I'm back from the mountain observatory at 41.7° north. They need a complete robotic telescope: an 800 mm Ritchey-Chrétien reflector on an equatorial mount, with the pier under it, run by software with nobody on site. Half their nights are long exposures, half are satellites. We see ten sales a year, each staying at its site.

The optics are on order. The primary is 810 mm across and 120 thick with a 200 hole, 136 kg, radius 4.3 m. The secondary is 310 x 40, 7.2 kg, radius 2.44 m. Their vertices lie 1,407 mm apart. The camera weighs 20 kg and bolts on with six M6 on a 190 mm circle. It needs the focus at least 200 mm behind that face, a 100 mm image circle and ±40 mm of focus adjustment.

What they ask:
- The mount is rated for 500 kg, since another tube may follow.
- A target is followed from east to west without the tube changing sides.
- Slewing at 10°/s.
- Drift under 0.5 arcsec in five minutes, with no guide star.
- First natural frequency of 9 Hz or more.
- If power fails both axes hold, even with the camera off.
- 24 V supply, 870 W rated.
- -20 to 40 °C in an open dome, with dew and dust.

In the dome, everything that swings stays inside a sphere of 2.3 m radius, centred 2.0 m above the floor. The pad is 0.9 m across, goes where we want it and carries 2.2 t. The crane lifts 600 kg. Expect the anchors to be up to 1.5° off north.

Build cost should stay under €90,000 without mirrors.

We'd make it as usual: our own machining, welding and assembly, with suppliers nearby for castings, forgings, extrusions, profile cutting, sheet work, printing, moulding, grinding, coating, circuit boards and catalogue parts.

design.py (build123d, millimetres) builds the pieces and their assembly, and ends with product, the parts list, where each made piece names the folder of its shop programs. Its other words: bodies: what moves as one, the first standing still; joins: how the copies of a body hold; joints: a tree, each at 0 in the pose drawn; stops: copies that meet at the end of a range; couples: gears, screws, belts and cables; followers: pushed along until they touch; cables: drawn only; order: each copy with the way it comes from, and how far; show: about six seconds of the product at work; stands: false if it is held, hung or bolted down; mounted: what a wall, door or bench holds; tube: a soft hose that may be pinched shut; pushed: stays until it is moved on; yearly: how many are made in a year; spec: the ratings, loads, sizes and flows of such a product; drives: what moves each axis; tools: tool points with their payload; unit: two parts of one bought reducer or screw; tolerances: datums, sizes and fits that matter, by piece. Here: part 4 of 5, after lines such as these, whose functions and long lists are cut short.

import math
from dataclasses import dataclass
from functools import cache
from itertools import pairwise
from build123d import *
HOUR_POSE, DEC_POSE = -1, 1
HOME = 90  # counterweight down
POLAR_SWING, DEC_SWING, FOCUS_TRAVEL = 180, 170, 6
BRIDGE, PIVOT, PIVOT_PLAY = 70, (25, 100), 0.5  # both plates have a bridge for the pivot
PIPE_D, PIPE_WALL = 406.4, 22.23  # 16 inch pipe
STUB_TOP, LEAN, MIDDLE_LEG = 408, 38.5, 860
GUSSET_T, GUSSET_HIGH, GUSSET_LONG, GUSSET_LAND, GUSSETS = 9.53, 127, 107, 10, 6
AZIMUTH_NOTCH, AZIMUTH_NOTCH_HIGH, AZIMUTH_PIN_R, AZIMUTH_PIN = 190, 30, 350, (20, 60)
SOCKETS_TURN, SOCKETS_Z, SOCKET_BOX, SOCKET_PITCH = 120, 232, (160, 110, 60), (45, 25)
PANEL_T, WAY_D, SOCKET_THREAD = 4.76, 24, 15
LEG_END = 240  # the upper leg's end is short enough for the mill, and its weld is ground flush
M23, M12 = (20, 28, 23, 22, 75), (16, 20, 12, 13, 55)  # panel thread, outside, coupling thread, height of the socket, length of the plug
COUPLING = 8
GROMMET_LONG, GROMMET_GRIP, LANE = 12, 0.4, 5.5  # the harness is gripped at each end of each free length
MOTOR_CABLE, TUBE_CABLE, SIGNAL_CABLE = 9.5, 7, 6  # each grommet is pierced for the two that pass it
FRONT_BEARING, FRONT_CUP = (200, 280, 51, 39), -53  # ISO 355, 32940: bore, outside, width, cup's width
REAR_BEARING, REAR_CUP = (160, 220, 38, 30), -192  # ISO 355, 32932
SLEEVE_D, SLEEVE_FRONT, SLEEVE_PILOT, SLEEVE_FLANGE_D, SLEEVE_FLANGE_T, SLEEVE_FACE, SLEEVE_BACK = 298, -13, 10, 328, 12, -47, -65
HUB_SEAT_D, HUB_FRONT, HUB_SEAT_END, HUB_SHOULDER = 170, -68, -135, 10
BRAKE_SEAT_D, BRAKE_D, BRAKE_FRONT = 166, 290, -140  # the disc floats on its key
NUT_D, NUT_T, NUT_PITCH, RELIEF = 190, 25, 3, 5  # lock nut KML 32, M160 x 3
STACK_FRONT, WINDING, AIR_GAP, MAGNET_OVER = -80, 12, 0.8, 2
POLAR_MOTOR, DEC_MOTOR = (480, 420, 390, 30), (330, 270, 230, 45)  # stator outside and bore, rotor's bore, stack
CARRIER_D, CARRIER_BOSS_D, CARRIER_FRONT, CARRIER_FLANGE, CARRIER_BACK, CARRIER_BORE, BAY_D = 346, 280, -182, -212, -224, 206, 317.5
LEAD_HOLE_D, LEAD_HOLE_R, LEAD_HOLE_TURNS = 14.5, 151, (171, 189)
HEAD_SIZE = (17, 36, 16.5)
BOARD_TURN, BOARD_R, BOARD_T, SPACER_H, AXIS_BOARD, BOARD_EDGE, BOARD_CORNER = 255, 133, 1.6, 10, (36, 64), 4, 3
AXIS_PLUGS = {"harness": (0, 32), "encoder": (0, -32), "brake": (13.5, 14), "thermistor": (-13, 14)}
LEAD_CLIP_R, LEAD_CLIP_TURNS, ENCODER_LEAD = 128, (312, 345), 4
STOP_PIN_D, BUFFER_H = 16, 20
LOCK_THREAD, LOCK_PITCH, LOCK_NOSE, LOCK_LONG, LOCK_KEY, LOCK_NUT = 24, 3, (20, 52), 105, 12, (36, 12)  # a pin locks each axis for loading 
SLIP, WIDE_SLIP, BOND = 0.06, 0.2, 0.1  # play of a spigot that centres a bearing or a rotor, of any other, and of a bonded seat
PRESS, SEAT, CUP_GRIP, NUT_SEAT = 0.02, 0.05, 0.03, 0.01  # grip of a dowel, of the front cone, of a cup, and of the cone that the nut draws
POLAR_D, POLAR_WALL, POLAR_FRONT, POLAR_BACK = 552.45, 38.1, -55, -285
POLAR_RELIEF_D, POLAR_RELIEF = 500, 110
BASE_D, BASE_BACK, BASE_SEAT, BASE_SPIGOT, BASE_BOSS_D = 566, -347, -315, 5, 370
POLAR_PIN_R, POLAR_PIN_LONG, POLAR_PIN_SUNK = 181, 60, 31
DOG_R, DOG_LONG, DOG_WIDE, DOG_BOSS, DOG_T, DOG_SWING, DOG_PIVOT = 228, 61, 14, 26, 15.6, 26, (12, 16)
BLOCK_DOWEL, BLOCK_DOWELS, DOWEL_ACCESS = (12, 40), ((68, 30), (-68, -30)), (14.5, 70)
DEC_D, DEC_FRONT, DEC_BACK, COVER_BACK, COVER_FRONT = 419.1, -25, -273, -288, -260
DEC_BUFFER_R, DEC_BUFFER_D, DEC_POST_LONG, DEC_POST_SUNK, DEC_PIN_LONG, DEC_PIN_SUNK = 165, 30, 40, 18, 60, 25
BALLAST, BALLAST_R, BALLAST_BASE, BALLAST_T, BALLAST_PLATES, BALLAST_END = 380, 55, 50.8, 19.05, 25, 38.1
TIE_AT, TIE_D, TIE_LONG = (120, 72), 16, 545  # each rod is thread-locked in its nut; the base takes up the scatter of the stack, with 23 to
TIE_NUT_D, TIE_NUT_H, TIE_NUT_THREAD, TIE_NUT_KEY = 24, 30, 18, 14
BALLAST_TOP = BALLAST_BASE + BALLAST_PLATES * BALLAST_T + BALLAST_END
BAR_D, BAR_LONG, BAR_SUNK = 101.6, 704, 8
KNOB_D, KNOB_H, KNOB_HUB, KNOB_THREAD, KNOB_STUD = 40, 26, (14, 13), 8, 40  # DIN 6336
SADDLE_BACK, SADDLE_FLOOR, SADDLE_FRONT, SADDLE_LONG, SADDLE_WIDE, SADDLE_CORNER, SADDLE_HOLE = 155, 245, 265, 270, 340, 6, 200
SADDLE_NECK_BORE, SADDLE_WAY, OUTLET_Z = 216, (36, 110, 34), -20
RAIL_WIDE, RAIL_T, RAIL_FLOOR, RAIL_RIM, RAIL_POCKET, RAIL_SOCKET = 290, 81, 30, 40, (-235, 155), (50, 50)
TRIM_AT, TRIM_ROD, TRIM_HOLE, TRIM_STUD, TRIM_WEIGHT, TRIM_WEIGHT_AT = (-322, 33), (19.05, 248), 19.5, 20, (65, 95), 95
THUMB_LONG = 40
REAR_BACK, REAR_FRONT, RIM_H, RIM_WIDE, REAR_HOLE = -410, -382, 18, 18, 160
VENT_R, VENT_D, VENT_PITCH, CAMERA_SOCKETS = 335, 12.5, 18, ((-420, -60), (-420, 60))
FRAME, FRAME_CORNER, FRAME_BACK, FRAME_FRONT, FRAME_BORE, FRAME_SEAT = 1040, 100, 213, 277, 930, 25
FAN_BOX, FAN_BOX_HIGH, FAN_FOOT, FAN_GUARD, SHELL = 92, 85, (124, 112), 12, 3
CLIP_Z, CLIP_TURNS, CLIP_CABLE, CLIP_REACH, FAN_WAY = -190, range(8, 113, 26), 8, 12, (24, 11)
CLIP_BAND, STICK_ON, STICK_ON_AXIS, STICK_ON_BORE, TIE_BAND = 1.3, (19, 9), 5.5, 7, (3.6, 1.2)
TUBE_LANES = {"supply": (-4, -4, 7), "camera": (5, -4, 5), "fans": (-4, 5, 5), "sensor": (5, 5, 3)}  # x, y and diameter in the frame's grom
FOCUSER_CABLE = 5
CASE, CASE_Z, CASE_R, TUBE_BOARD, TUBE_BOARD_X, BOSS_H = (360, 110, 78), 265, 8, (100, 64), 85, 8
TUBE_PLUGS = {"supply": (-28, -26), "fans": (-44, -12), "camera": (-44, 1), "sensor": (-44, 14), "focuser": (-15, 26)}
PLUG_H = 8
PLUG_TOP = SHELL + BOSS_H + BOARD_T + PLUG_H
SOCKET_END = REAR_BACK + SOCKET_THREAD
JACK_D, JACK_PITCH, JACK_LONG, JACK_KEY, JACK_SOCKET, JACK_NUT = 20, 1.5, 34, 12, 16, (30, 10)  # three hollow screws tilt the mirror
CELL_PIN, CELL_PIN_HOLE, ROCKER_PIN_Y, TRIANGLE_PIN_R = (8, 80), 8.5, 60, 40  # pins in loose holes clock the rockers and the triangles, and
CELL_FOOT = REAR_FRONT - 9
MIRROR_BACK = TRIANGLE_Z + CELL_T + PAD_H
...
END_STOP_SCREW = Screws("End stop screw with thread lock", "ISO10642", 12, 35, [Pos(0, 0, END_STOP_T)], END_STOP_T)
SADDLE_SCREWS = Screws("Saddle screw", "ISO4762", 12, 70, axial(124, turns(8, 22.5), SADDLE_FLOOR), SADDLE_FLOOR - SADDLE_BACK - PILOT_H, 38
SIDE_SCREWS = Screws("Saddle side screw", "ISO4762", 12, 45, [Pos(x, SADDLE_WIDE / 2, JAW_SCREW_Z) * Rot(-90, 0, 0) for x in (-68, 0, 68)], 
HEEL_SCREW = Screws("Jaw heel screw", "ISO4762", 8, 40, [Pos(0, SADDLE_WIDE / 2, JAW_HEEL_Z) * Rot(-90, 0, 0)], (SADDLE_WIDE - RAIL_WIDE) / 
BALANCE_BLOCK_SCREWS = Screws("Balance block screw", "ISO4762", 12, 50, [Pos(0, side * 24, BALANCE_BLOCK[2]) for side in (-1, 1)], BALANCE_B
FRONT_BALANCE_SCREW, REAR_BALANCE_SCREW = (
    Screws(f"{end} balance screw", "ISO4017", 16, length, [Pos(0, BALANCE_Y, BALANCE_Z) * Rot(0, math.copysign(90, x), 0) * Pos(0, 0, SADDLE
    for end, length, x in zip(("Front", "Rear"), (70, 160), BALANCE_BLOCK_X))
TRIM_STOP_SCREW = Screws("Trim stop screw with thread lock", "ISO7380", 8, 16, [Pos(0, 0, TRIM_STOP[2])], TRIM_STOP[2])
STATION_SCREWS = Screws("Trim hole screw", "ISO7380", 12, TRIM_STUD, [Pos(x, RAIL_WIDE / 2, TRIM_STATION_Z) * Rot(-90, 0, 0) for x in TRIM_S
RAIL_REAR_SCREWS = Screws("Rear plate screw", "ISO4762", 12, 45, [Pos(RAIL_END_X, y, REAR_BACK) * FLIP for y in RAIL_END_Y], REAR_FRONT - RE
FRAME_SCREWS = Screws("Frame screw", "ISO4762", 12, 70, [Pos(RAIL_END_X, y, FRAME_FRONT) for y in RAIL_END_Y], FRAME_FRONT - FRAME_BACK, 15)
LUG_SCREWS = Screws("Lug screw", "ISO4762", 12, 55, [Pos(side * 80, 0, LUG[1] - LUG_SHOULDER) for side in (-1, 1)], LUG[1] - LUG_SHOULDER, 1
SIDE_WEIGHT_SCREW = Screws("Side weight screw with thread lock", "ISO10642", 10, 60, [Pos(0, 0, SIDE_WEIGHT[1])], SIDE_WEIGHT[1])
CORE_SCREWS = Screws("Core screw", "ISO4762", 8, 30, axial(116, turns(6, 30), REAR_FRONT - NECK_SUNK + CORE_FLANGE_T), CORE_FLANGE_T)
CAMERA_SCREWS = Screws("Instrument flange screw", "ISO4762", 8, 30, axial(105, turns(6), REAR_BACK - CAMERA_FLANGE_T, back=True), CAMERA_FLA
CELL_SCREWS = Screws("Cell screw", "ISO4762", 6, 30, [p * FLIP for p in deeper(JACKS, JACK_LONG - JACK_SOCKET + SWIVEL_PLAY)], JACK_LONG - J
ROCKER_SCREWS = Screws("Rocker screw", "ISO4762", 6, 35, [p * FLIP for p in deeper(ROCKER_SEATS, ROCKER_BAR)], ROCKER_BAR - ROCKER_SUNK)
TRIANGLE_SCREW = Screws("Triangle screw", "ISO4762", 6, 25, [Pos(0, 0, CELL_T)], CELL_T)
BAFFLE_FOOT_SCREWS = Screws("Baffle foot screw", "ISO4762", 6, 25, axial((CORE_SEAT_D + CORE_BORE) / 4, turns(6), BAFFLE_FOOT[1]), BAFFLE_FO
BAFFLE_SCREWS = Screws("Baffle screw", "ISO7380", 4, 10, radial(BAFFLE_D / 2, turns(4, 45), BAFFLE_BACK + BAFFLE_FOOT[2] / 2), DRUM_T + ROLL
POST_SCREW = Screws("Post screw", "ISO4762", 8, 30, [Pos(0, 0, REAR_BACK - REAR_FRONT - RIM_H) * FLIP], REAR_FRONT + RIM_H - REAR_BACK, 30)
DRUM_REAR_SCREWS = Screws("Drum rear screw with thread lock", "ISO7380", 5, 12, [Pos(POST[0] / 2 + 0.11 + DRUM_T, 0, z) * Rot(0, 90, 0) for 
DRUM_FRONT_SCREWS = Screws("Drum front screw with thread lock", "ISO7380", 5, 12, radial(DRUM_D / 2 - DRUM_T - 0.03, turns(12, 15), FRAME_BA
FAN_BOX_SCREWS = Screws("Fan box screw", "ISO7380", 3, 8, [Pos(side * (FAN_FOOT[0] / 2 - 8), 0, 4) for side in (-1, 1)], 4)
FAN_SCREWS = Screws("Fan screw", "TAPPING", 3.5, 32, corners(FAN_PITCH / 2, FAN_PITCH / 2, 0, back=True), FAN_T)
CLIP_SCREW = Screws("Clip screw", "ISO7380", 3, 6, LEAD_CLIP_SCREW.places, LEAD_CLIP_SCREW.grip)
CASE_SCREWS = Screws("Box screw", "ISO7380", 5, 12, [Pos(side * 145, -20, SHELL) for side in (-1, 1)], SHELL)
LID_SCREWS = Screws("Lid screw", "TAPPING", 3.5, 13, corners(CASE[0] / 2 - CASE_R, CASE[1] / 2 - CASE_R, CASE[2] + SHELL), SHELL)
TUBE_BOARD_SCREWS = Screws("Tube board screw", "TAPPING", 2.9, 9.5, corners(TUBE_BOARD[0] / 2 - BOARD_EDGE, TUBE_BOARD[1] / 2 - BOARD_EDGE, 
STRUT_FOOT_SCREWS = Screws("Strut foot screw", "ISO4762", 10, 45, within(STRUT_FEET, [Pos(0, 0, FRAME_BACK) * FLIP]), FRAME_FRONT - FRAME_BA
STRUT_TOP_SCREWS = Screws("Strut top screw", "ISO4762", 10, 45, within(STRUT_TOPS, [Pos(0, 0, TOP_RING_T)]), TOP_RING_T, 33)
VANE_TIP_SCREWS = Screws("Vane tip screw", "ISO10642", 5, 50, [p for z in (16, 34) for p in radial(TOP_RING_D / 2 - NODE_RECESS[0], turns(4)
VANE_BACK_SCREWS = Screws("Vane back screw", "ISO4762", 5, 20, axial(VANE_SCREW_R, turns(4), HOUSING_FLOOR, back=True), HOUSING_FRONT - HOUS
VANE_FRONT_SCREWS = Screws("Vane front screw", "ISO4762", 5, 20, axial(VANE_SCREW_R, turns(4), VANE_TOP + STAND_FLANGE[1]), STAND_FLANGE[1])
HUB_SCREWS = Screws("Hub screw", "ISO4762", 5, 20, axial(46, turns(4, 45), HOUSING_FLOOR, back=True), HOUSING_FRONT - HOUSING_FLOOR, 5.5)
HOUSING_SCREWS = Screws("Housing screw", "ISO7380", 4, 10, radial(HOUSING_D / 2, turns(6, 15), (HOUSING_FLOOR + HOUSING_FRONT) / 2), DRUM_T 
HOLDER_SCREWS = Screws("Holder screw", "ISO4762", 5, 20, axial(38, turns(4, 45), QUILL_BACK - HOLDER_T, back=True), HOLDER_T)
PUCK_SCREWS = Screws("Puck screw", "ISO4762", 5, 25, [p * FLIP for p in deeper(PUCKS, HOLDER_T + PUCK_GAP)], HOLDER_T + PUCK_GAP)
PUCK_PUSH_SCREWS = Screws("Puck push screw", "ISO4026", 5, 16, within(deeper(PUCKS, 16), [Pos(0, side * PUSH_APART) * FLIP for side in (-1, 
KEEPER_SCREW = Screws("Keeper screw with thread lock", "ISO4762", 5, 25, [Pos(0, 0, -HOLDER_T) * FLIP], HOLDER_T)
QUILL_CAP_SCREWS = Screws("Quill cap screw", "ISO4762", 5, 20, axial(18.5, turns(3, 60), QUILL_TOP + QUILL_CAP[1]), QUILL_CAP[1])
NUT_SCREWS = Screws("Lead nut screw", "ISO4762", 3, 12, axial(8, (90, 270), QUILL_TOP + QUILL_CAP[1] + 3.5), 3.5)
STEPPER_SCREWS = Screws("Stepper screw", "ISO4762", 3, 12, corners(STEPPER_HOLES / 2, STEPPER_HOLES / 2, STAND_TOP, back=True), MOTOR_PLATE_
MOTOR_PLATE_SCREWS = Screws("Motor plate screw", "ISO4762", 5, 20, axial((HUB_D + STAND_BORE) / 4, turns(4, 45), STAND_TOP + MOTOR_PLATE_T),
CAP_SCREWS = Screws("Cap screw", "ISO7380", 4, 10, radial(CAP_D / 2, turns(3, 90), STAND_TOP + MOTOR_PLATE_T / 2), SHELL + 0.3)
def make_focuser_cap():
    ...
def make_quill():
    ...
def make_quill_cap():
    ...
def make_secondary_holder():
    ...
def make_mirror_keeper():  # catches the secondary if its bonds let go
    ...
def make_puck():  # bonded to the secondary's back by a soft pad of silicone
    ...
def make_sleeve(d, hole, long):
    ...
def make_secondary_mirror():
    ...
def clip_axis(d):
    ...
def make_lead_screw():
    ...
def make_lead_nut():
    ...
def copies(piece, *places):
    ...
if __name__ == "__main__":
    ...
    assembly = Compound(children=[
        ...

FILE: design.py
        TOP * STEPPER_AT * make_lead_screw(),  # Focus lead screw-1
        *STEPPER_SCREWS.seats(TOP),  # Stepper screw
        TOP * Pos(0, 0, STAND_TOP) * make_focuser_cap(),  # Focuser cap-1
        *CAP_SCREWS.seats(TOP),  # Cap screw
        TOP * make_quill(),  # Quill-1
        TOP * Pos(0, 0, QUILL_TOP) * make_quill_cap(),  # Quill cap-1
        *QUILL_CAP_SCREWS.seats(TOP),  # Quill cap screw
        TOP * Pos(0, 0, QUILL_TOP + QUILL_CAP[1]) * make_lead_nut(),  # Focus lead nut-1
        *NUT_SCREWS.seats(TOP),  # Lead nut screw
        TOP * Pos(0, 0, QUILL_BACK - HOLDER_T) * make_secondary_holder(),  # Secondary holder-1
        *HOLDER_SCREWS.seats(TOP),  # Holder screw
        *copies(make_puck(), *within([TOP], PUCKS)),  # Puck
        *PUCK_SCREWS.seats(TOP),  # Puck screw
        *PUCK_PUSH_SCREWS.seats(TOP),  # Puck push screw
        *copies(make_sleeve(PUCK[0], 0, BOND_T), *deeper(within([TOP], PUCKS), -PUCK[1])),  # Bond pad
        *copies(make_mirror_keeper(), *within([TOP], KEEPERS)),  # Mirror keeper
        *KEEPER_SCREW.seats(*within([TOP], KEEPERS)),  # Keeper screw with thread lock
        TOP * Pos(0, 0, SECONDARY_BACK) * FLIP * make_secondary_mirror(),  # Secondary mirror-1
    ])


# ---- The product

ALUMINIUM, SHEET_ALUMINIUM, STEEL, STAINLESS = "aluminium 6061-T6", "aluminium 5052-H32", "mild steel S235", "stainless steel 304"
BLACK, RED, GREY, WHITE, GLOSS, MATT = "#17181b anodised", "#b3202a anodised", "#7b8086 anodised", "#e9e9e4 plastic", "#0d0d0e paint", "#17181b paint"
MADE = [
    (STEEL, GLOSS, "Foundation plate, Base flange, Stub, Middle leg, Upper leg, Leg end, Bulkhead, Hatch, Top flange, Gusset, Azimuth block"),
    (STEEL, MATT, "Ballast base, Ballast plate, Ballast end plate, Balance block, Side weight"),
    ("steel C45", "blackened steel", "Hollow shaft, Stop dog, Bearing sleeve, Bearing carrier, Labyrinth ring"),
    ("alloy steel 42CrMo4", "blackened steel", "Lock pin"),
    (STAINLESS, "stainless steel", "Tie nut, Counterweight shaft, End stop, Counterweight, Trim rod, Trim weight, Collimation jack, Flexure, Puck"),
    ("stainless steel 420", "stainless steel", "Quill"),
    ("brass C360", "brass", "Thrust pin, Swivel bush"),
    (ALUMINIUM, "aluminium", "Polar rotor hub, Declination rotor hub, Grease shield, Read head bracket, Quill cap, Motor plate"),
    (ALUMINIUM, BLACK, "Socket panel, Polar base, Polar barrel, Polar front plate, Declination barrel, Declination front plate, End cover, Ballast neck, Saddle neck, Saddle, Saddle jaw, "
                       "Lock block, Tube plate, Rear plate, Instrument flange, Mirror core, Liner spacer, Rocker, Triangle, Baffle foot, Drum post, Centre frame, Lifting lug, "
                       "Housing plate, Focuser hub, Motor stand, Secondary holder, Mirror keeper"),
    (ALUMINIUM, RED, "Red ring, Red cover, Red block"),
    (ALUMINIUM, GREY, "Strut end, Spider vane"),
    (ALUMINIUM, "#33363b anodised", "Top ring"),
    (SHEET_ALUMINIUM, MATT, "Drum, Primary baffle, Secondary baffle"),
    ("rubber EPDM", "black rubber", "Mirror gasket"),
    ("PTFE", "white plastic", "Mirror liner"),
    ("acetal (POM)", "white plastic", "Mirror pad"),
    ("PA12", "black plastic", "Socket box, Board drawer, Neck cover, Fan box"),
    ("PA12", WHITE, "Electronics box, Electronics lid, Focuser cap"),
    ("fabric", "#232a38 plastic", "Baffle dust cover, Secondary dust cover"),
    ("FR4", "green plastic", "Axis board, Tube board"),
]
SCREW_SETS = [value for value in list(globals().values()) if isinstance(value, Screws)]


def bought(name, finish, material, grams, *threads):
    return {"bought": name, "finish": finish, "material": material, "grams": grams, **({"threads": list(threads)} if threads else {})}


def thread(male, d, pitch, long, at=Location()):
    return {"male": male, "d": d, "pitch": pitch, "from": point(at), "to": point(at, 0, 0, -long)}


def dowel(d, long):
    return {"bought": f"ISO2338 {d}x{long}"}


def hardened_dowel(d, long):
    return bought(f"hardened dowel pin {d} m6 x {long}, steel, ISO 8734", "steel", "hardened steel, 60 HRC", round(0.0061 * d * d * long))


def coupling(male, size):
    return thread(male, size[2], 1, COUPLING, Pos(0, 0, size[3]))


def socket(name, size, grams, *threads):
    return bought(name, "nickel", "brass", grams, thread(True, size[0], 1.5, SOCKET_THREAD), *threads)


def plug(name, size, grams):
    return bought(name, "nickel", "brass", grams, coupling(False, size))


FRONT_NAME, REAR_NAME = "taper roller bearing 32940, 200 x 280 x 51, class P5", "taper roller bearing 32932, 160 x 220 x 38, class P5"
POLAR_MOTOR_NAME = "frameless torque motor 480 x 30 with thermistor, 24 V, 150 N m, 400 N m peak"
DEC_MOTOR_NAME = "frameless torque motor 330 x 45 with thermistor, 24 V, 100 N m, 250 N m peak"
BRAKE_NAME = "spring-applied hollow-shaft brake 260 N m, 24 V, 30 W held, 60 W to lift"
ENCODER_NAME = "absolute optical ring encoder 150 with read head, 5 V, BiSS-C"
FOCUSER_NAME = "NEMA 17 stepper motor 24 V 1 A 0.45 N m with encoder, Tr8x2 lead screw and nut"

PIECES = {name: {"folder": name.lower().replace(" ", "_"), "material": material, "finish": finish} for material, finish, names in MADE for name in names.split(", ")}
PIECES |= {s.name: {"bought": f"{s.standard} {'ST' if s.standard == 'TAPPING' else 'M'}{s.d}x{s.length}", "finish": "stainless steel"} for s in SCREW_SETS}
PIECES |= {
    "Azimuth pin": dowel(*AZIMUTH_PIN), "Azimuth pivot": dowel(*PIVOT), "Cell pin": dowel(*CELL_PIN), "Block dowel": dowel(*BLOCK_DOWEL), "Guide pin": dowel(*GUIDE_PIN),
    "Polar stop pin": hardened_dowel(STOP_PIN_D, POLAR_PIN_LONG), "Declination stop pin": hardened_dowel(STOP_PIN_D, DEC_PIN_LONG),
    "Declination stop post": hardened_dowel(STOP_PIN_D, DEC_POST_LONG),
    "Jack lock nut": {"bought": f"ISO4035 M{JACK_D}x{JACK_PITCH}", "finish": "stainless steel"},
    "Lock pin nut": {"bought": f"ISO4035 M{LOCK_THREAD}", "finish": "stainless steel"},
    "Foot washer": bought("clamp washer DIN 6340 for M20, 50 x 6, hardened", "blackened steel", "steel", 76),
    "Trim stop": bought("large or penny washer ISO7093 M8, 24 x 2, stainless steel", "stainless steel", "stainless steel", 6),
    STATION_SCREWS.name: bought("button head screw ISO 7380 M12 x 20", "blackened steel", "steel", 24, thread(True, 12, 1.75, TRIM_STUD)),
    "Tie rod": {"bought": f"ROD M{TIE_D}x{TIE_LONG}"},
    "Motor socket": socket("M23 panel socket, 6 poles of 28 A, two to a phase", M23, 70), "Motor plug": plug("M23 cable plug, keyed, 6 poles of 28 A, two to a phase", M23, 120),
    "Signal socket": socket("M12 panel socket, 12 poles", M12, 25), "Signal plug": plug("M12 cable plug, keyed, 12 poles", M12, 45),
    "Motor harness socket": socket("M23 panel socket, keyed, 6 poles of 28 A, two to a phase", M23, 70, coupling(True, M23)),
    "Signal harness socket": socket("M12 panel socket, keyed, 12 poles", M12, 25, coupling(True, M12)),
    "Key": bought("parallel key DIN 6885 A 16 x 10 x 40", "steel", "steel", 46),
    "Front bearing outer ring": bought(FRONT_NAME, "steel", "bearing steel", 3200), "Front bearing inner ring": bought(FRONT_NAME, "steel", "bearing steel", 6300),
    "Rear bearing outer ring": bought(REAR_NAME, "steel", "bearing steel", 1400), "Rear bearing inner ring": bought(REAR_NAME, "steel", "bearing steel", 2800),
    "Lock nut": bought("lock nut KML 32, M160 x 3, with thread lock", "blackened steel", "steel", 1450, thread(False, REAR_BEARING[0], NUT_PITCH, NUT_T)),
    "Brake body": bought(BRAKE_NAME, "zinc steel", "steel", 9000), "Brake disc": bought(BRAKE_NAME, "dark grey paint", "aluminium", 1200),
    "Encoder ring": bought(ENCODER_NAME, "stainless steel", "stainless steel", 340),
    "Encoder read head": bought("read head of the absolute optical encoder, 5 V 250 mA", "#2c3d8f paint", "aluminium", 18),
    "Board spacer": bought("aluminium round spacer M3 x 10, plain, outside 6", "aluminium", "aluminium", 0.55),
    "Stop buffer": bought("polyurethane buffer 32 x 20, 90 Shore A", "#c8a23a plastic", "rubber", 19),
    "Declination buffer": bought("polyurethane buffer sleeve 30 x 15.6 x 20, 90 Shore A", "#c8a23a plastic", "rubber", 12),
    "Polar motor stator": bought(POLAR_MOTOR_NAME, "copper", "steel", 13000), "Polar motor rotor": bought(POLAR_MOTOR_NAME, "nickel", "steel", 4500),
    "Declination motor stator": bought(DEC_MOTOR_NAME, "copper", "steel", 12000), "Declination motor rotor": bought(DEC_MOTOR_NAME, "nickel", "steel", 5500),
    "Dog pivot": bought("shoulder screw 12 x 16, M10, ISO 7379, 12.9, with thread lock", "blackened steel", "alloy steel 12.9", 37, thread(True, 10, 1.5, 13, Pos(0, 0, -3))),
    "Clamp knob": bought("star knob 40, M8x40 stud, DIN 6336", "black plastic", "steel", 37, thread(True, KNOB_THREAD, 1.25, KNOB_STUD)),
    "Thumb screw": bought("knurled thumb screw DIN 464 M6 x 40", "stainless steel", "stainless steel", 35, thread(True, 6, 1, THUMB_LONG)),
    "Primary mirror": bought("primary mirror 800 mm, glass ceramic, aluminised", "chrome", "glass", 135800),
    "Secondary mirror": bought("secondary mirror 310 mm, glass ceramic, aluminised", "chrome", "glass", 7200),
    "Mirror temperature sensor": bought("temperature sensor NTC 10k in a flat case", "black plastic", "plastic", 3),
    "Fan": bought("fan 80 x 25, 24 V 2 W", "black plastic", "plastic", 85),
    "Cable clip": bought("P-clip for 8 mm cable, M3", "black plastic", "plastic", 1), "Lead clip": bought("P-clip for 4 mm cable, M3", "black plastic", "plastic", 1),
    "Adhesive clip": bought("self-adhesive cable clip 19 x 9, for cables to 7 mm", "black plastic", "plastic", 1),
    "Cable tie": bought("cable tie 3.6 x 200, nylon, 180 N", "black plastic", "pa66", 1) | {"flexible": True},
    "Motor grommet": bought("split cable insert for a 24 mm hole, pierced for two cables of 9.5 mm", "black rubber", "rubber EPDM", 5),
    "Signal grommet": bought("split cable insert for a 24 mm hole, pierced for two cables of 6 mm", "black rubber", "rubber EPDM", 5),
    "Harness grommet": bought("split cable insert for a 24 mm hole, pierced for cables of 6 and 7 mm", "black rubber", "rubber EPDM", 5),
    "Power grommet": bought("split cable insert for a 24 mm hole, pierced for cables of 7 and 9.5 mm", "black rubber", "rubber EPDM", 5),
    "Frame grommet": bought("split cable insert for a 24 mm hole, pierced for four cables", "black rubber", "rubber EPDM", 5),
    "Focuser grommet": bought("split cable insert for a 9 mm hole, one cable of 5 mm", "black rubber", "rubber EPDM", 0.5),
    "Baffle cover cord": bought("elastic cord 4 mm, 700 long", "black rubber", "rubber", 9), "Secondary cover cord": bought("elastic cord 4 mm, 1100 long", "black rubber", "rubber", 14),
    "Strut": bought("carbon fibre tube 38 x 34", "#7b8086 paint", "carbon fibre", 385),
    "Quill bush": bought("linear ball guide bush 50 x 70 x 50 with ball cage, preloaded, ISO 9448-3", "steel", "bearing steel", 620),
    "Bond pad": bought("neutral-curing (alkoxy) RTV silicone adhesive, cast 2 thick between shims", "clear", "silicone", 3),
    "Focus motor": bought(FOCUSER_NAME, "black paint", "steel", 380, *[thread(False, 3, 0.5, 4.8, p) for p in corners(STEPPER_HOLES / 2, STEPPER_HOLES / 2, 0)]),
    "Focus lead screw": bought(FOCUSER_NAME, "stainless steel", "stainless steel", 40), "Focus lead nut": bought(FOCUSER_NAME, "brass", "brass", 12),
}
for screws in (PIER_SCREWS, BASE_SCREWS, COVER_SCREWS, SADDLE_SCREWS, BALANCE_BLOCK_SCREWS, FRONT_BALANCE_SCREW, REAR_BALANCE_SCREW, RAIL_REAR_SCREWS, STRUT_FOOT_SCREWS, FAN_BOX_SCREWS):
    PIECES[screws.name]["finish"] = "blackened steel"
PIECES["Tie nut"]["threads"] = [thread(False, TIE_D, 2, TIE_NUT_THREAD, FLIP)]
PIECES["Ballast base"]["threads"] = [thread(False, TIE_D, 2, BALLAST_BASE, place) for place in TIES]
PIECES["Collimation jack"]["threads"] = [thread(True, JACK_D, JACK_PITCH, JACK_LONG)]
PIECES["Rear plate"]["threads"] = [thread(False, JACK_D, JACK_PITCH, REAR_FRONT - REAR_BACK, place) for place in deeper(JACKS, CELL_FOOT - REAR_FRONT)]
PIECES["Trim rod"]["threads"] = [thread(True, 12, 1.75, TRIM_STUD - 4, Pos(0, 0, -4))]
PIECES["Tube plate"]["threads"] = [thread(False, 12, 1.75, TRIM_STUD + 3, TRIM)]


def put(names, frame=Location(), travel=100, toward=(0, 0, 1)):
    return {"put": [names] if isinstance(names, str) else names, "from": way(frame, *toward), "travel": travel}


def put_each(name, frames, travel, batch=0):
    return [put(copy, frame, travel) for copy, frame in zip(each(name, len(frames), batch), frames)]


def group(name, first, steps, frame, travel, toward=(0, 0, 1)):
    """What is built aside on its first piece, and then put in as one."""
    return [{"group": name, "steps": [{"put": [first]}, *steps]}, put(f"@{name}", frame, travel, toward)]


BACK = (0, 0, -1)


def shaft_steps(k):
    """The shaft stands on its flange, so that the housing's weight seats the front bearing while the rotor goes in."""
    rotor = ROTORS[k]
    return [*FLANGE_SCREWS.steps(rotor, k), put(f"Labyrinth ring-{k + 1}", rotor, 280, BACK), put(f"Front bearing inner ring-{k + 1}", rotor, 280, BACK), *put_each("Key", within([rotor], KEYS), 15, k)]


def sleeve_steps(k):
    """A taper roller bearing comes apart: its cup is pressed in at the bench, with the sleeve's back on the anvil."""
    housing, n = HOUSINGS[k], k + 1
    return [*group(f"bearing sleeve {n}", f"Bearing sleeve-{n}", [put(f"Front bearing outer ring-{n}", housing, 60)], housing, 60, BACK), *SLEEVE_SCREWS.steps(housing, k)]


def carrier_steps(k):
    """The rear cup is pressed in while the carrier's front is still bare for the anvil."""
    housing, n = HOUSINGS[k], k + 1
    return [put(f"Rear bearing outer ring-{n}", housing, 60, BACK), put([f"Brake body-{n}", f"Brake disc-{n}"], housing, 60), *BRAKE_SCREWS.steps(housing, k)]


def tail_steps(k):
    housing, n = HOUSINGS[k], k + 1
    return [put(f"Rear bearing inner ring-{n}", housing, 130, BACK), put(f"Grease shield-{n}", housing, 130, BACK), *SHIELD_SCREWS.steps(housing * SHIELD, k),
            put(f"Lock nut-{n}", housing, 100, BACK), put(f"Encoder ring-{n}", housing, 70, BACK), *RING_SCREWS.steps(ROTORS[k], k),
            put(f"Read head bracket-{n}", housing, 100, BACK), *BRACKET_SCREWS.steps(housing * BRACKET, k), put(f"Encoder read head-{n}", housing, 70, BACK), *HEAD_SCREWS.steps(housing * HEAD, k),
            put(each("Lead clip", 2, k), housing, 130, BACK), *[step for j, clip in enumerate(LEAD_CLIPS) for step in LEAD_CLIP_SCREW.steps(housing * clip, 2 * k + j)]]


GROMMETS = {"Stub-1": ["Motor grommet-1", "Signal grommet-1", "Harness grommet-1"], "Declination barrel-1": ["Signal grommet-2", "Power grommet-1"], "Saddle-1": ["Harness grommet-2", "Harness grommet-3"]}
PIER_STEPS = [
    put("Stub-1"), put(each("Gusset", GUSSETS), travel=150), put("Middle leg-1", KINK), put("Upper leg-1", KNEE), put("Leg end-1", KNEE), put("Bulkhead-1", KNEE, LEG_END), put("Top flange-1", KNEE),
    *LEVEL_SCREWS.steps(Location()), put("Azimuth block-1", AZIMUTH, 60, (1, 0, 0)), *AZIMUTH_SCREWS.steps(AZIMUTH), put(GROMMETS["Stub-1"], SOCKETS, 30),
    put("Socket box-1", SOCKETS), *SOCKET_BOX_SCREWS.steps(SOCKETS), put("Socket panel-1", PANEL),
    *PANEL_SCREWS.steps(PANEL), put(each("Motor socket", 2) + each("Signal socket", 4), PANEL, 30), put(each("Motor harness socket", 2) + each("Signal harness socket", 4), KNEE, 300),
]
DECLINATION_STEPS = [
    put("Saddle neck-1", DEC_ROTOR), put("Declination stop pin-1", DEC_ROTOR * DEC_PIN[0], 40), *shaft_steps(1),
    *group("declination housing", "Declination barrel-1", [put("Declination motor stator-1", DEC, 130), *group("declination front", "Declination front plate-1", sleeve_steps(1), DEC, 100),
                                                            *DEC_PLATE_SCREWS.steps(DEC), put("Declination stop post-1", DEC), put("Declination buffer-1", DEC)], DEC, 320, BACK),
    *group("declination rotor", "Declination rotor hub-1", [put("Declination motor rotor-1", DEC, 80, BACK)], DEC, 220, BACK), *DEC_HUB_SCREWS.steps(DEC_ROTOR),
    *group("declination carrier", "Bearing carrier-2", carrier_steps(1), DEC, 150, BACK), *DEC_CARRIER_SCREWS.steps(DEC), *LOCK_SCREW.steps(DEC), *tail_steps(1),
    put(GROMMETS["Declination barrel-1"], BLOCK, 40, BACK), put("End cover-1", DEC, 40, BACK), *COVER_SCREWS.steps(DEC),
    *group("board drawer", "Board drawer-1", [put("Axis board-2", DEC * DRAWER_BOARD, 40), *DRAWER_BOARD_SCREWS.steps(DEC * DRAWER_BOARD)], DEC * DRAWER, 110, (1, 0, 0)), *DRAWER_SCREWS.steps(DEC * DRAWER),
    put("Lock block-1", DEC, 170), *LOCK_BLOCK_SCREWS.steps(DEC), put("Lock pin-2", LOCKS[1], 70), put("Lock pin nut-2", LOCKS[1], 50),
]

POLAR_STEPS = [
    *group("red block", "Red block-1", [put("Lock pin-1", BLOCK, 110), put("Lock pin nut-1", BLOCK, 50)], BLOCK, 40, BACK),
    *BLOCK_SCREWS.steps(BLOCK), put(each("Block dowel", 2), BLOCK, 120, BACK), put("Hollow shaft-1", POLAR, 30, BACK), *shaft_steps(0),
    *group("polar housing", "Polar front plate-1", [
        *sleeve_steps(0), put(["Stop dog-1", *each("Stop buffer", 2)], POLAR, 70, BACK), put("Dog pivot-1", POLAR, 70, BACK),
        *group("polar stator", "Polar barrel-1", [put("Polar motor stator-1", POLAR)], POLAR, 30, BACK), *POLAR_PLATE_SCREWS.steps(POLAR),
        put("Red ring-1", POLAR), *RED_SCREWS.steps(POLAR), put("Red cover-1", POLAR), *RED_COVER_SCREWS.steps(POLAR)], POLAR, 320, BACK),
    *group("polar rotor", "Polar rotor hub-1", [put("Polar motor rotor-1", POLAR, 60, BACK), put("Polar stop pin-1", POLAR, 40)], POLAR, 290, BACK), *POLAR_HUB_SCREWS.steps(POLAR_ROTOR),
    *group("polar base", "Polar base-1", [*group("polar carrier", "Bearing carrier-1", carrier_steps(0), POLAR, 100), *POLAR_CARRIER_SCREWS.steps(POLAR)], POLAR, 160, BACK),
    *BASE_SCREWS.steps(POLAR), *tail_steps(0),
    put(each("Board spacer", 4), POLAR, 130, BACK), put("Axis board-1", POLAR, 130, BACK), *BOARD_SCREWS.steps(POLAR * BOARD),
]
BALLAST_STEPS = [
    put("Ballast neck-1", STACK), put("Neck cover-1", STACK * WINDOW, 100, (1, 0, 0)), *NECK_COVER_SCREWS.steps(STACK * WINDOW),
    put("Ballast base-1", STACK), *NECK_SCREWS.steps(STACK), put(each("Tie rod", 4), STACK),
    *put_each("Ballast plate", within([STACK], PLATES), BALLAST_TOP),
    *group("counterweight shaft", "Ballast end plate-1", [put("Counterweight shaft-1", STACK), *BAR_SCREWS.steps(STACK)], STACK, 50), put(each("Tie nut", 4), STACK),
    *[step for k, weight in enumerate(within([STACK], WEIGHTS)) for step in (
        put(f"Counterweight-{k + 1}", STACK, BAR_LONG), *put_each("Thrust pin", within([weight], KNOB_HOLES), 100, k), *put_each("Clamp knob", within([weight], KNOB_HOLES), 50, k))],
    put("End stop-1", STACK), *END_STOP_SCREW.steps(STACK),
]
TOP_END_STEPS = [
    put("Quill bush-1", TOP, 60, BACK), put("Quill bush-2", TOP, 60), put("Housing plate-1", TOP, 30, BACK), *HUB_SCREWS.steps(TOP),
    put(each("Spider vane", 4), TOP, 200), *VANE_BACK_SCREWS.steps(TOP), put("Motor stand-1", TOP), *VANE_FRONT_SCREWS.steps(TOP), put("Top ring-1", TOP, 250), *VANE_TIP_SCREWS.steps(TOP),
    put(each("Adhesive clip", len(VANE_CLIPS)), TOP, 200),
    *group("secondary", "Quill-1", [put("Secondary holder-1", TOP, 30, BACK), *HOLDER_SCREWS.steps(TOP), *PUCK_PUSH_SCREWS.steps(TOP),
                                    *group("secondary mirror", "Secondary mirror-1", [put(each("Bond pad", 3), TOP), put(each("Puck", 3), TOP)], TOP, 30, BACK), *PUCK_SCREWS.steps(TOP),
                                    put(each("Mirror keeper", 3), TOP, 70, BACK), put(each(KEEPER_SCREW.name, 3), TOP, 30)], TOP, 220, BACK),
    put("Quill cap-1", TOP), *QUILL_CAP_SCREWS.steps(TOP), put("Focus lead nut-1", TOP), *NUT_SCREWS.steps(TOP),
    *group("focus drive", "Motor plate-1", [put(["Focuser grommet-1", "Guide pin-1"], TOP), put(["Focus motor-1", "Focus lead screw-1"], TOP, 120), *STEPPER_SCREWS.steps(TOP)], TOP, 120), *MOTOR_PLATE_SCREWS.steps(TOP),
    put("Focuser cap-1", TOP), *CAP_SCREWS.steps(TOP), put("Secondary baffle-1", TOP, 180, BACK), *HOUSING_SCREWS.steps(TOP), put("Secondary dust cover-1", TOP, 100, BACK),
    {"put": ["Secondary cover cord-1"], "in_place": "tied"},
]
TUBE_STEPS = [
    put(each("Collimation jack", 3), TUBE, 40, BACK), put(each("Jack lock nut", 3), TUBE, 40, BACK), put(each("Swivel bush", 3), TUBE), put(each("Flexure", 3), TUBE), *CELL_SCREWS.steps(TUBE),
    *[step for k, rocker in enumerate(within([TUBE], ROCKERS)) for step in (
        *group(f"rocker {k + 1}", f"Rocker-{k + 1}", [put(each("Cell pin", 3, k), TUBE), put(each("Flexure", 9)[3 + 2 * k:5 + 2 * k], TUBE), *ROCKER_SCREWS.steps(rocker, k, (1, 2))], TUBE, 100), *ROCKER_SCREWS.steps(rocker, k, (0,)))],
    *[step for k, triangle in enumerate(within([TUBE], TRIANGLES)) for step in (
        *group(f"triangle {k + 1}", f"Triangle-{k + 1}", [put(each("Mirror pad", 3, k), TUBE, 20)], TUBE, 100), *TRIANGLE_SCREW.steps(triangle, k))],
    put("Mirror core-1", TUBE, 150), *CORE_SCREWS.steps(TUBE), put("Mirror liner-1", TUBE, 110), put("Liner spacer-1", TUBE),
    put(["Instrument flange-1", *each("Signal socket", 2, 2)], TUBE, 40, BACK), *CAMERA_SCREWS.steps(TUBE),
    put(each("Drum post", len(POSTS)), TUBE), *[step for k, post in enumerate(within([TUBE], POSTS)) for step in POST_SCREW.steps(post, k)],
    *group("primary mirror", "Primary mirror-1", [put("Mirror temperature sensor-1", TUBE, 20, BACK)], TUBE, 150),
    *group("baffle foot", "Baffle foot-1", [put("Mirror gasket-1", TUBE, 20, BACK)], TUBE, 100), *BAFFLE_FOOT_SCREWS.steps(TUBE), put("Primary baffle-1", TUBE), *BAFFLE_SCREWS.steps(TUBE), put("Baffle dust cover-1", TUBE, 130),
    {"put": ["Baffle cover cord-1"], "in_place": "tied"},
    *group("drum", "Drum-1", [{"put": [f"{name}-{k}"], "path": [way(TUBE * clip, 0, 0, 20), way(TUBE, 0, 0, DRUM_LONG)]}
                              for k, clip in enumerate(INNER_CLIPS, len(CLIPS) + 1) for name in ("Cable clip", "Clip screw")], TUBE, 1050),
    *[step for k, post in enumerate(within([TUBE], POSTS)) for step in DRUM_REAR_SCREWS.steps(post, k)],
    put("Tube plate-1", RAIL, 120, BACK), *RAIL_REAR_SCREWS.steps(TUBE), put(each("Signal harness socket", 2, 2), RAIL * RAIL_SOCKETS[0], 30),
    put("Centre frame-1", TUBE, 450), *FRAME_SCREWS.steps(TUBE), *DRUM_FRONT_SCREWS.steps(TUBE, aside=(200, 0, 150)),
    put("Lifting lug-1", TUBE), *LUG_SCREWS.steps(TUBE * LUG_AT), put("Side weight-1", TUBE), *SIDE_WEIGHT_SCREW.steps(TUBE),
    *[step for k, fan in enumerate(within([TUBE], FANS)) for step in (
        *group(f"fan {k + 1}", f"Fan box-{k + 1}", [put(f"Fan-{k + 1}", fan, 90, BACK), *FAN_SCREWS.steps(fan, k)], fan, 30), *FAN_BOX_SCREWS.steps(fan, k))],
    *[step for k, clip in enumerate(within([TUBE], CLIPS)) for step in (put(f"Cable clip-{k + 1}", clip, 20), *CLIP_SCREW.steps(clip, k))],
    put("Frame grommet-1", TUBE * CASE_AT), put("Electronics box-1", TUBE * CASE_AT), *CASE_SCREWS.steps(TUBE * CASE_AT), put("Tube board-1", TUBE * CASE_AT), *TUBE_BOARD_SCREWS.steps(TUBE * CASE_AT),
    put("Electronics lid-1", TUBE * CASE_AT), *LID_SCREWS.steps(TUBE * CASE_AT),
    *[step for k, strut in enumerate(within([TUBE], STRUTS)) for step in (
        *group(f"strut {k + 1}", f"Strut-{k + 1}", put_each("Strut end", within([strut], [FLIP, Location()]), 70, k), TUBE, 30), *STRUT_FOOT_SCREWS.steps(TUBE, 0, (k,)))],
    *group("top end", "Focuser hub-1", TOP_END_STEPS, TUBE, 220), *STRUT_TOP_SCREWS.steps(TOP), {"put": each("Cable tie", len(STRUT_TIES)), "in_place": "tied"},
    put("Trim rod-1", RAIL * TRIM, 30), put("Trim weight-1", RAIL * TRIM, 170), put("Thumb screw-1", RAIL * TRIM * THUMB[0], 30), put("Trim stop-1", RAIL * TRIM, 30), *TRIM_STOP_SCREW.steps(RAIL * TRIM),
    *STATION_SCREWS.steps(RAIL), put(each("Balance block", 2), RAIL, 40, BACK), *[step for k, block in enumerate(within([RAIL], BALANCE_BLOCKS)) for step in BALANCE_BLOCK_SCREWS.steps(block, k)],
]
SADDLE_STEPS = [
    put("Saddle-1", DEC_ROTOR), *SADDLE_SCREWS.steps(DEC_ROTOR), put("Harness grommet-2", RAIL), put("Harness grommet-3", RAIL * OUTLET, 30),
    {"group": "tube", "steps": [{"put": ["Rear plate-1"]}, *TUBE_STEPS]},
    {"put": ["@tube"], "path": [way(RAIL, 0, 15, 0), way(RAIL, 0, 0, 80)]}, put("Saddle jaw-1", RAIL, 100, (0, 1, 0)), *HEEL_SCREW.steps(RAIL), *SIDE_SCREWS.steps(RAIL),
    *FRONT_BALANCE_SCREW.steps(RAIL), *REAR_BALANCE_SCREW.steps(RAIL), put(each("Signal plug", 2, 2), RAIL * RAIL_SOCKETS[0], 30),
]
ORDER = [
    {"put": ["Foundation plate-1"]}, put(["Azimuth pin-1", "Azimuth pivot-1"]), *group("pier", "Base flange-1", PIER_STEPS, Location(), 100),
    *[put(washer, place, 100, (1, 0, 0)) for washer, place in zip(each("Foot washer", 6), FOOT_SCREWS.places)], *FOOT_SCREWS.steps(Location(), aside=(700, 0, 0)),
    *PUSH_SCREWS.steps(AZIMUTH), *group("head", "Hollow shaft-2", DECLINATION_STEPS + POLAR_STEPS, POLAR, 60), *PIER_SCREWS.steps(POLAR, aside=(500, 0, 0)),
    *[{"put": [name], "path": [way(KNEE, 0, 0, 45), way(KNEE, 0, 300, 0)]} for name in each("Motor plug", 2) + each("Signal plug", 4)],
    put("Hatch-1", LEG_END_AT * HATCH, 100, (1, 0, 0)), *HATCH_SCREWS.steps(LEG_END_AT * HATCH),
    *BALLAST_STEPS, *SADDLE_STEPS,  # both lock pins are screwed home for these steps, and parked once the axes balance
]


def placed(steps):
    return [name for step in steps for name in (placed(step["steps"]) if "group" in step else step["put"]) if name[0] != "@"]


def turning(k):
    """What turns with a spindle's shaft."""
    n, axis = k + 1, ("Polar", "Declination")[k]
    return [f"Hollow shaft-{n}", *FLANGE_SCREWS.names(k), *each("Key", 2, k), f"Front bearing inner ring-{n}", f"Rear bearing inner ring-{n}", f"Lock nut-{n}", f"Brake disc-{n}",
            f"Encoder ring-{n}", *RING_SCREWS.names(k), f"{axis} motor rotor-1", f"{axis} rotor hub-1", *(POLAR_HUB_SCREWS, DEC_HUB_SCREWS)[k].names(), f"Labyrinth ring-{n}", f"{axis} stop pin-1"]


FOCUS_BODY = ["Quill-1", "Quill cap-1", "Focus lead nut-1", "Secondary holder-1", "Secondary mirror-1", *[copy for name in ("Puck", "Bond pad", "Mirror keeper", KEEPER_SCREW.name) for copy in each(name, 3)],
              *QUILL_CAP_SCREWS.names(), *NUT_SCREWS.names(), *HOLDER_SCREWS.names(), *PUCK_SCREWS.names(), *PUCK_PUSH_SCREWS.names()]
TUBE_BODY = ["Saddle neck-1", *turning(1), *[name for name in placed(SADDLE_STEPS) if name not in FOCUS_BODY + ["Focus lead screw-1"]]]
POLAR_BODY = [*turning(0), "Red block-1", "Lock pin-1", "Lock pin nut-1", *each("Block dowel", 2), *BLOCK_SCREWS.names(), *[name for name in placed(DECLINATION_STEPS + BALLAST_STEPS) if name not in TUBE_BODY]]

JOINS = [
    *[[a, b, "weld"] for a, b in pairwise(("Base flange-1", "Stub-1", "Middle leg-1", "Upper leg-1", "Leg end-1", "Top flange-1"))],
    *[[gusset, other, "weld"] for gusset in each("Gusset", GUSSETS) for other in ("Base flange-1", "Stub-1")],
    ["Bulkhead-1", "Leg end-1", "weld"], ["Azimuth pin-1", "Foundation plate-1", "press"], ["Azimuth pivot-1", "Foundation plate-1", "press"],
    ["Polar stop pin-1", "Polar rotor hub-1", "press"], ["Declination stop pin-1", "Hollow shaft-2", "press"],
    ["Declination stop post-1", "Declination front plate-1", "press"], ["Declination buffer-1", "Declination stop post-1", "press"],
    *[[buffer, "Polar front plate-1", "glue"] for buffer in each("Stop buffer", 2)],
    *[[pin, other, "press"] for pin in each("Block dowel", 2) for other in ("Red block-1", "Declination barrel-1")],
    *[[grommet, wall, "press"] for wall, grommets in GROMMETS.items() for grommet in grommets],
    ["Frame grommet-1", "Centre frame-1", "press"], ["Focuser grommet-1", "Motor plate-1", "press"],
    *[[clip, "Spider vane-4", "glue"] for clip in each("Adhesive clip", len(VANE_CLIPS))],
    *[[tie, "Strut-7", "tie"] for tie in each("Cable tie", len(STRUT_TIES))],
    *[join for n, axis in ((1, "Polar"), (2, "Declination")) for join in (
        [f"Front bearing inner ring-{n}", f"Hollow shaft-{n}", "press"], [f"Rear bearing inner ring-{n}", f"Hollow shaft-{n}", "press"],
        [f"Front bearing outer ring-{n}", f"Bearing sleeve-{n}", "press"], [f"Rear bearing outer ring-{n}", f"Bearing carrier-{n}", "press"],
        [f"{axis} motor stator-1", f"{axis} barrel-1", "glue"], [f"{axis} motor rotor-1", f"{axis} rotor hub-1", "glue"])],
    *[[pad, f"Triangle-{k + 1}", "press"] for k in range(len(TRIANGLES)) for pad in each("Mirror pad", 3, k)],
    *[[end, f"Strut-{k + 1}", "glue"] for k in range(len(STRUTS)) for end in each("Strut end", 2, k)],
    *[[pin, f"Rocker-{k + 1}", "press"] for k in range(len(ROCKERS)) for pin in each("Cell pin", 3, k)],
    *[[pad, other, "glue"] for pad, puck in zip(each("Bond pad", 3), each("Puck", 3)) for other in (puck, "Secondary mirror-1")], ["Mirror temperature sensor-1", "Primary mirror-1", "glue"],
    ["Mirror liner-1", "Mirror core-1", "press"], ["Mirror gasket-1", "Baffle foot-1", "glue"],
    *[[bush, "Focuser hub-1", "glue"] for bush in each("Quill bush", 2)], ["Guide pin-1", "Motor plate-1", "press"],
    ["Baffle cover cord-1", "Baffle dust cover-1", "sew"], ["Baffle cover cord-1", "Primary baffle-1", "tie"],
    ["Secondary cover cord-1", "Secondary dust cover-1", "sew"], ["Secondary cover cord-1", "Secondary baffle-1", "tie"],
]


def cable(d, *runs):
    """Each run is a body, a frame and points in it. A point heads the way that its last three figures say, or follows its neighbours."""
    stops = [(body, Vector(point(frame, *at[:3])), at[3:] and Vector(way(frame, *at[3:]))) for body, frame, *points in runs for at in points]
    through = []
    for before, (body, here, heading), after in zip(stops[:1] + stops, stops, stops[1:] + stops[-1:]):
        heading = heading or sum((step.normalized() for step in (here - before[1], after[1] - here) if step.length), Vector())
        through.append([body, list(here), [round(v, 4) for v in heading.normalized()]])
    return {"d": d, "finish": "black rubber", "through": through}


def polar(r, turn, z):
    return r * math.cos(math.radians(turn)), r * math.sin(math.radians(turn)), z


AHEAD, OUTWARD = (0, 0, 1), (1, 0, 0)
POWER_LEAD, SIGNAL_LEAD = axial(LEAD_HOLE_R, LEAD_HOLE_TURNS, 0)
CASE_FRAME = TUBE * CASE_AT


def up_the_pier(socket, d):
    """From one of the panel's sockets to its twin on the bulkhead."""
    along, across, _ = PANEL_HOLES[socket].position
    lane = math.copysign(LANE, across)
    return cable(d, ("pier", SOCKETS, (along, across, SOCKET_BOX[2] + PANEL_T - SOCKET_THREAD, *BACK), (along, lane, 0, *BACK), (along, lane, -PIPE_WALL, *BACK), (along - 60, across / 2, -130)),
                 ("pier", KINK, (along, across, 100), (along, across, MIDDLE_LEG - 150)), ("pier", KNEE, (along, across, 150)), ("pier", BULKHEAD * PANEL_HOLES[socket], (0, 0, -SOCKET_THREAD, *AHEAD)))


def plug_end(size):
    return size[3] - COUPLING + size[4]


def from_bulkhead(socket):
    return "pier", BULKHEAD * PANEL_HOLES[socket], (0, 0, plug_end(M23 if socket < 2 else M12), *AHEAD)


def through_polar_axis(x, y, hole, side):
    """Free to twist from the bulkhead to the red block, then through a grommet in the declination barrel."""
    return [("head", BLOCK, (x, y, -10, *AHEAD)), ("head", BLOCK * DEC_WAYS[hole], (0, side * LANE, 0, *AHEAD), (0, side * LANE, GROMMET_LONG, *AHEAD))]


def through_declination_axis(side):
    """Free to twist up to the saddle's grommet, then out of the saddle's side and in a loop to its plug on the tube plate."""
    return [("head", DEC, (-156, 17 * side, -243 + 3 * side), (-125, 13 * side, -248), (-104, 11 * side, -262), (-88, 9 * side, -288), (-50, 8 * side, -320), (-12, 7 * side, -286, *AHEAD)),
            ("tube", RAIL * SADDLE_GROMMET, (0, LANE * side, 0, *AHEAD), (0, LANE * side, GROMMET_LONG, *AHEAD)), ("tube", RAIL, (LANE * side, -23, 23 - SADDLE_WAY[2], 0, -1, 0)),
            ("tube", RAIL * OUTLET, (LANE * side, 0, SADDLE_WAY[1] - SADDLE_WIDE / 2, *AHEAD), (LANE * side, 0, 0, *AHEAD), (LANE * side, 0, 55, *AHEAD), (28 * side, 35, 98, side, 1.5, 0)),
            ("tube", RAIL * RAIL_SOCKETS[side < 0], (0, 0, plug_end(M12), *BACK))]


def into_drum(side):
    """From a socket of the tube plate, through its pocket."""
    return [("tube", RAIL * RAIL_SOCKETS[side < 0], (0, 0, -SOCKET_THREAD, *BACK), (0, 0, -RAIL_RIM, *BACK)),
            ("tube", RAIL, (LANE * side, -32, RAIL_SOCKET[1], 0, 1, 0), (LANE * side, 0, RAIL_T + 8, *AHEAD))]


def along_drum(clips):
    return [("tube", TUBE * clip, (0, 0, clip_axis(CLIP_CABLE), 0, 1, 0)) for clip in clips]


def to_stator(body, housing, lead, motor, x=0):
    winding = (motor[0] + motor[1]) / 4 - 2 - LEAD_HOLE_R
    return body, housing * lead, (x, 0, CARRIER_FLANGE - 4, *AHEAD), (max(winding, x), 0, STACK_FRONT - motor[3] - WINDING, *AHEAD)


def axis_leads(body, housing, motor, place, *bend):
    """The leads of an axis board at that place. bend: the points that turn the encoder's lead back beside the board."""
    board, top = housing * place, BOARD_T + PLUG_H
    return [
        cable(ENCODER_LEAD, (body, board, (*AXIS_PLUGS["encoder"], 4, 0, -1, 0), *bend), *[(body, housing * clip, (0, 0, clip_axis(ENCODER_LEAD), 0, -1, 0)) for clip in LEAD_CLIPS],
              (body, housing, polar(118, 2, -240), polar(100, 16, -257)),
              (body, housing * HEAD, (0, HEAD_SIZE[1] / 2, HEAD_SIZE[2] / 2, 0, -1, 0))),
        cable(4, (body, board, (*AXIS_PLUGS["brake"], top, *AHEAD)), (body, housing, polar(148, 240, -255), polar(148, 218, -254), polar(147, 197, -247)),
              (body, housing * SIGNAL_LEAD, (-3, 0, CARRIER_BACK - 4, *AHEAD), (-3, 0, CARRIER_FLANGE + 2, *AHEAD), (BRAKE_D / 2 + 1.9 - LEAD_HOLE_R, 0, CARRIER_FRONT + 12))),
        cable(3, (body, board, (*AXIS_PLUGS["thermistor"], top, *AHEAD)), (body, housing, polar(124, 239, -255), polar(134, 218, -254), polar(150, 199, -251)), to_stator(body, housing, SIGNAL_LEAD, motor, 3)),
    ]


def from_tube_board(plug):
    """From a plug of the tube board, through the frame's grommet, into the drum."""
    along, across = TUBE_BOARD_X + TUBE_PLUGS[plug][0], TUBE_PLUGS[plug][1]
    x, y = TUBE_LANES[plug][0], TUBE_LANES[plug][1] + CASE_WAY.position.Y
    return "tube", CASE_FRAME, (along, across, PLUG_TOP, *AHEAD), ((along + x) / 2, (across + y) / 2, PLUG_TOP + along / 2), (x, y, PLUG_TOP, *BACK), (x, y, (FRAME_BORE - FRAME) / 2, *BACK)


def backward(body, frame, *points):
    return body, frame, *[(*at[:3], *[-v for v in at[3:]]) for at in points[::-1]]


def fan_link(k):
    """From one fan to the next, outside the drum."""
    high = FAN_IN_BOX.position.Z
    out = [(6, 12, high, *BACK), (FAN_BOX / 2 - SHELL, *FAN_WAY, *OUTWARD), (FAN_BOX / 2 + 1, *FAN_WAY, *OUTWARD)]
    clips = along_drum(CLIPS[k * len(CLIP_TURNS):(k + 1) * len(CLIP_TURNS)])
    return cable(CLIP_CABLE, ("tube", TUBE * FANS[k], *out), *clips, backward("tube", TUBE * FANS[k + 1], *[(x, -y, *rest) for x, y, *rest in out]))


# Electrics. The control box stands apart: a 24 V 80 A supply with a fuse for each rail, two servo drives of 60 A peak, the motion controller, and the stop button, whose relay cuts the drives and the brakes' feed.
# All rails together take 36 A at the rated torques, and 72 A with one axis at its peak. Pier, head and tube each have a harness of their own, and part at keyed plugs.
#   24 V drive rail, 15 A an axis, and 51 A for the peak torque, on one axis at a time for two seconds: servo drive - Motor socket-1 - Motor plug-1 - polar stator;
#     servo drive - Motor socket-2 - Motor plug-2 - polar bore - declination stator (6 x 1.5 mm2: two cores and two poles of 28 A to a phase; the screen earths the housing).
#   24 V axis rail, 1.5 A an axis: Signal socket-1 - Signal plug-1 - Axis board-1; Signal socket-2 - Signal plug-2 - polar bore - Axis board-2. Each board lifts its brake with 24 V 2.5 A for half a second, before the axis moves, then holds it at 17 V, 1.25 A of the rail (set when dead),
#     makes 5 V 0.25 A for its encoder, and passes the encoder's clock and data on to the drive. The thermistor has a pair of its own to the drive's two-wire input, which feeds it.
#     Each lead uses eleven of its twelve poles: supply and return take two each.
#   24 V tube rail, 3 A on doubled pins, with RS-485: Signal socket-3 - Signal plug-3 - both bores - Signal plug-5 - Tube board-1, which drives the focus motor and reads its encoder,
#     switches the three fans (0.25 A), reads the mirror's temperature and feeds the camera at Signal socket-5 (1.5 A).
#     The focuser finds its zero at low current against its lower stop, and the secondary's weight keeps the nut on one flank.
#   Camera data: Signal socket-4 - Signal plug-4 - both bores - Signal plug-6 - Signal socket-6.
# The head's harness is torsion cable for 360 degrees a metre each way: 0.6 m twist in the polar bore, 0.5 m in the declination bore.
# The leads of the declination board have 100 of slack, so that its drawer comes out; they are drawn without it
CABLES = [
    *[up_the_pier(k, d) for k, d in enumerate((MOTOR_CABLE, MOTOR_CABLE, SIGNAL_CABLE, SIGNAL_CABLE, TUBE_CABLE, SIGNAL_CABLE))],
    cable(MOTOR_CABLE, from_bulkhead(0), ("pier", POLAR * POWER_LEAD, (-25, 0, BASE_BACK)), to_stator("pier", POLAR, POWER_LEAD, POLAR_MOTOR)),
    cable(MOTOR_CABLE, from_bulkhead(1), *through_polar_axis(9, -9, 1, -1), to_stator("head", DEC, POWER_LEAD, DEC_MOTOR)),
    cable(SIGNAL_CABLE, from_bulkhead(2), ("pier", POLAR, polar(118, 190, BASE_BACK), polar(132, 205, -266), polar(136, 226, -241)), ("pier", POLAR * BOARD, (*AXIS_PLUGS["harness"], 4, 0, -1, 0))),
    cable(SIGNAL_CABLE, from_bulkhead(3), *through_polar_axis(-9, -9, 0, 1), ("head", DEC, (-160, -29, -239, *OUTWARD), (-112, -54, -239)),
          ("head", DEC * DRAWER_BOARD, (19, 51, 4, -1, 0, 0), (*AXIS_PLUGS["harness"], 4, 0, -1, 0))),
    cable(TUBE_CABLE, from_bulkhead(4), *through_polar_axis(9, 9, 1, 1), *through_declination_axis(1)),
    cable(SIGNAL_CABLE, from_bulkhead(5), *through_polar_axis(-9, 9, 0, -1), *through_declination_axis(-1)),

    cable(TUBE_CABLE, *into_drum(1), ("tube", TUBE, polar(448, 186, 28)), *along_drum(DRUM_CLIPS["supply"]),
          ("tube", TUBE, polar(446, 256, 238), polar(438, 266, 249)), backward(*from_tube_board("supply"))),
    cable(SIGNAL_CABLE, *into_drum(-1), ("tube", TUBE, polar(448, 177, -30)), *along_drum(DRUM_CLIPS["data"]),
          ("tube", TUBE, (*CAMERA_SOCKETS[1], REAR_FRONT + 30, *BACK), (*CAMERA_SOCKETS[1], SOCKET_END, *BACK))),
    *axis_leads("pier", POLAR, POLAR_MOTOR, BOARD), *axis_leads("head", DEC, DEC_MOTOR, DRAWER_BOARD, (-13, -45, 4, -1, 0, 0), (-26, -32, 4, 0, 1, 0), (-26, -8, 4, 0, 1, 0)),
    cable(5, from_tube_board("camera"), ("tube", TUBE, polar(444, 269, 222)), *along_drum(DRUM_CLIPS["camera"]),
          ("tube", TUBE, (*CAMERA_SOCKETS[0], REAR_FRONT + 30, *BACK), (*CAMERA_SOCKETS[0], SOCKET_END, *BACK))),
    cable(5, from_tube_board("fans"), ("tube", TUBE, polar(428, 267, 235)), *along_drum(DRUM_CLIPS["fans"]), ("tube", TUBE, polar(440, 232, -70)),
          ("tube", TUBE * FANS[0], (-8, 0, -8, *AHEAD), (-8, 0, FAN_IN_BOX.position.Z, *AHEAD))),
    fan_link(0), fan_link(1),
    cable(3, from_tube_board("sensor"), ("tube", TUBE, polar(442, 272, 240)), *along_drum(DRUM_CLIPS["sensor"]), ("tube", TUBE, polar(436, 271, MIRROR_BACK + 20)),
          ("tube", TUBE * SENSOR, (0, 6, 2.5, 0, -1, 0))),
    cable(FOCUSER_CABLE, ("tube", CASE_FRAME, (TUBE_BOARD_X + TUBE_PLUGS["focuser"][0], TUBE_PLUGS["focuser"][1], PLUG_TOP, *AHEAD), (40, 22, 52), (-15, 8, 36)),
          ("tube", CASE_FRAME * CASE_OUTLET, (0, 0, -SHELL - 4, *AHEAD), (0, 0, 1, *AHEAD)), ("tube", TUBE, (-80, -520, 338), (-200, -480, 300), (-330, -466, 310)),
          *[("tube", TUBE * tie, ((STRUT_D + FOCUSER_CABLE) / 2 + 0.1, 0, 0, *AHEAD)) for tie in STRUT_TIES],
          ("tube", TOP, (-16, -452, -5), (-11, -446, 40)), *[("tube", TOP * clip, (0, 0, STICK_ON_AXIS, *OUTWARD)) for clip in VANE_CLIPS], ("tube", TOP, (0, -88, 168)),
          ("tube", TOP * Pos(0, 0, STAND_TOP) * MOTOR_PLATE_WAY, (0, 0, -MOTOR_PLATE_T - 4, *AHEAD), (0, 0, 2, *AHEAD)), ("tube", TOP * STEPPER_AT, (0, STEPPER / 2, 12 - STEPPER_LONG, 0, -1, 0))),
]


def fits(*seats):
    """Round seats, each by its diameter, its z and its ISO 286 band."""
    return {"features": [{"at": [0, d / 2, z], "size": band} for d, z, band in seats]}


# The spigots between a spindle's two bearings have 0.06 of play each, which leaves the bearings within 2 minutes of arc of one line.
TOLERANCES = {
    "Hollow shaft": fits((HUB_SEAT_D - SLIP, STACK_FRONT, "js7")),
    **{f"{axis} rotor hub": fits((HUB_SEAT_D, STACK_FRONT, "JS7")) for axis in ("Polar", "Declination")},
    "Bearing sleeve": fits((SLEEVE_D - SLIP, SLEEVE_FACE + 3, "js7"), (FRONT_BEARING[1] - CUP_GRIP, FRONT_CUP + 3, "JS6")),
    "Bearing carrier": fits((CARRIER_D - SLIP, CARRIER_BACK + 3, "js7"), (REAR_BEARING[1] - CUP_GRIP, REAR_CUP - 3, "JS6")),
    "Polar front plate": fits((SLEEVE_D, SLEEVE_FACE + 3, "JS7"), (POLAR_MOTOR[0] + BOND - SLIP, POLAR_FRONT - 3, "js7")),
    "Polar barrel": fits((POLAR_MOTOR[0] + BOND, POLAR_FRONT - 3, "JS7"), (POLAR_RELIEF_D, POLAR_BACK + 3, "JS7")),
    "Polar base": fits((POLAR_RELIEF_D - SLIP, POLAR_BACK + 3, "js7"), (CARRIER_D, CARRIER_BACK + 3, "JS7")),
    "Declination front plate": fits((SLEEVE_D, SLEEVE_FACE + 3, "JS7"), (DEC_MOTOR[0] + BOND - SLIP, DEC_FRONT - 3, "js7")),
    "Declination barrel": fits((DEC_MOTOR[0] + BOND, DEC_FRONT - 3, "JS7"), (CARRIER_D, CARRIER_BACK + 3, "JS7")),
    "together": [["Red block", "Declination barrel"]],
}

product = {
    "name": "Robotic telescope: direct-drive German equatorial mount on a knee pier, with an 800 mm reflector",
    "yearly": 10,
    "pieces": PIECES,
    "bodies": {"pier": ["Foundation plate-1"], "head": POLAR_BODY, "tube": TUBE_BODY, "dog": ["Stop dog-1"], "secondary": FOCUS_BODY, "lead screw": ["Focus lead screw-1"]},
    "joins": JOINS,
    "joints": [
        {"name": "polar", "type": "hinge", "on": "pier", "moves": "head", "at": point(POLAR), "axis": way(POLAR), "range": [HOME - HOUR_POSE - POLAR_SWING, HOME - HOUR_POSE + POLAR_SWING]},
        {"name": "declination", "type": "hinge", "on": "head", "moves": "tube", "at": point(DEC), "axis": way(DEC), "range": [-DEC_SWING - DEC_POSE, DEC_SWING - DEC_POSE]},
        {"name": "focus", "type": "slide", "on": "tube", "moves": "secondary", "at": point(TOP), "axis": way(TOP), "range": [-FOCUS_TRAVEL, FOCUS_TRAVEL]},
        {"name": "focus motor", "type": "hinge", "on": "tube", "moves": "lead screw", "at": point(TOP * STEPPER_AT), "axis": way(TOP)},
        {"name": "dog", "type": "hinge", "on": "pier", "moves": "dog", "at": point(POLAR * DOG), "axis": way(POLAR * DOG), "range": [-DOG_SWING, DOG_SWING]},
    ],
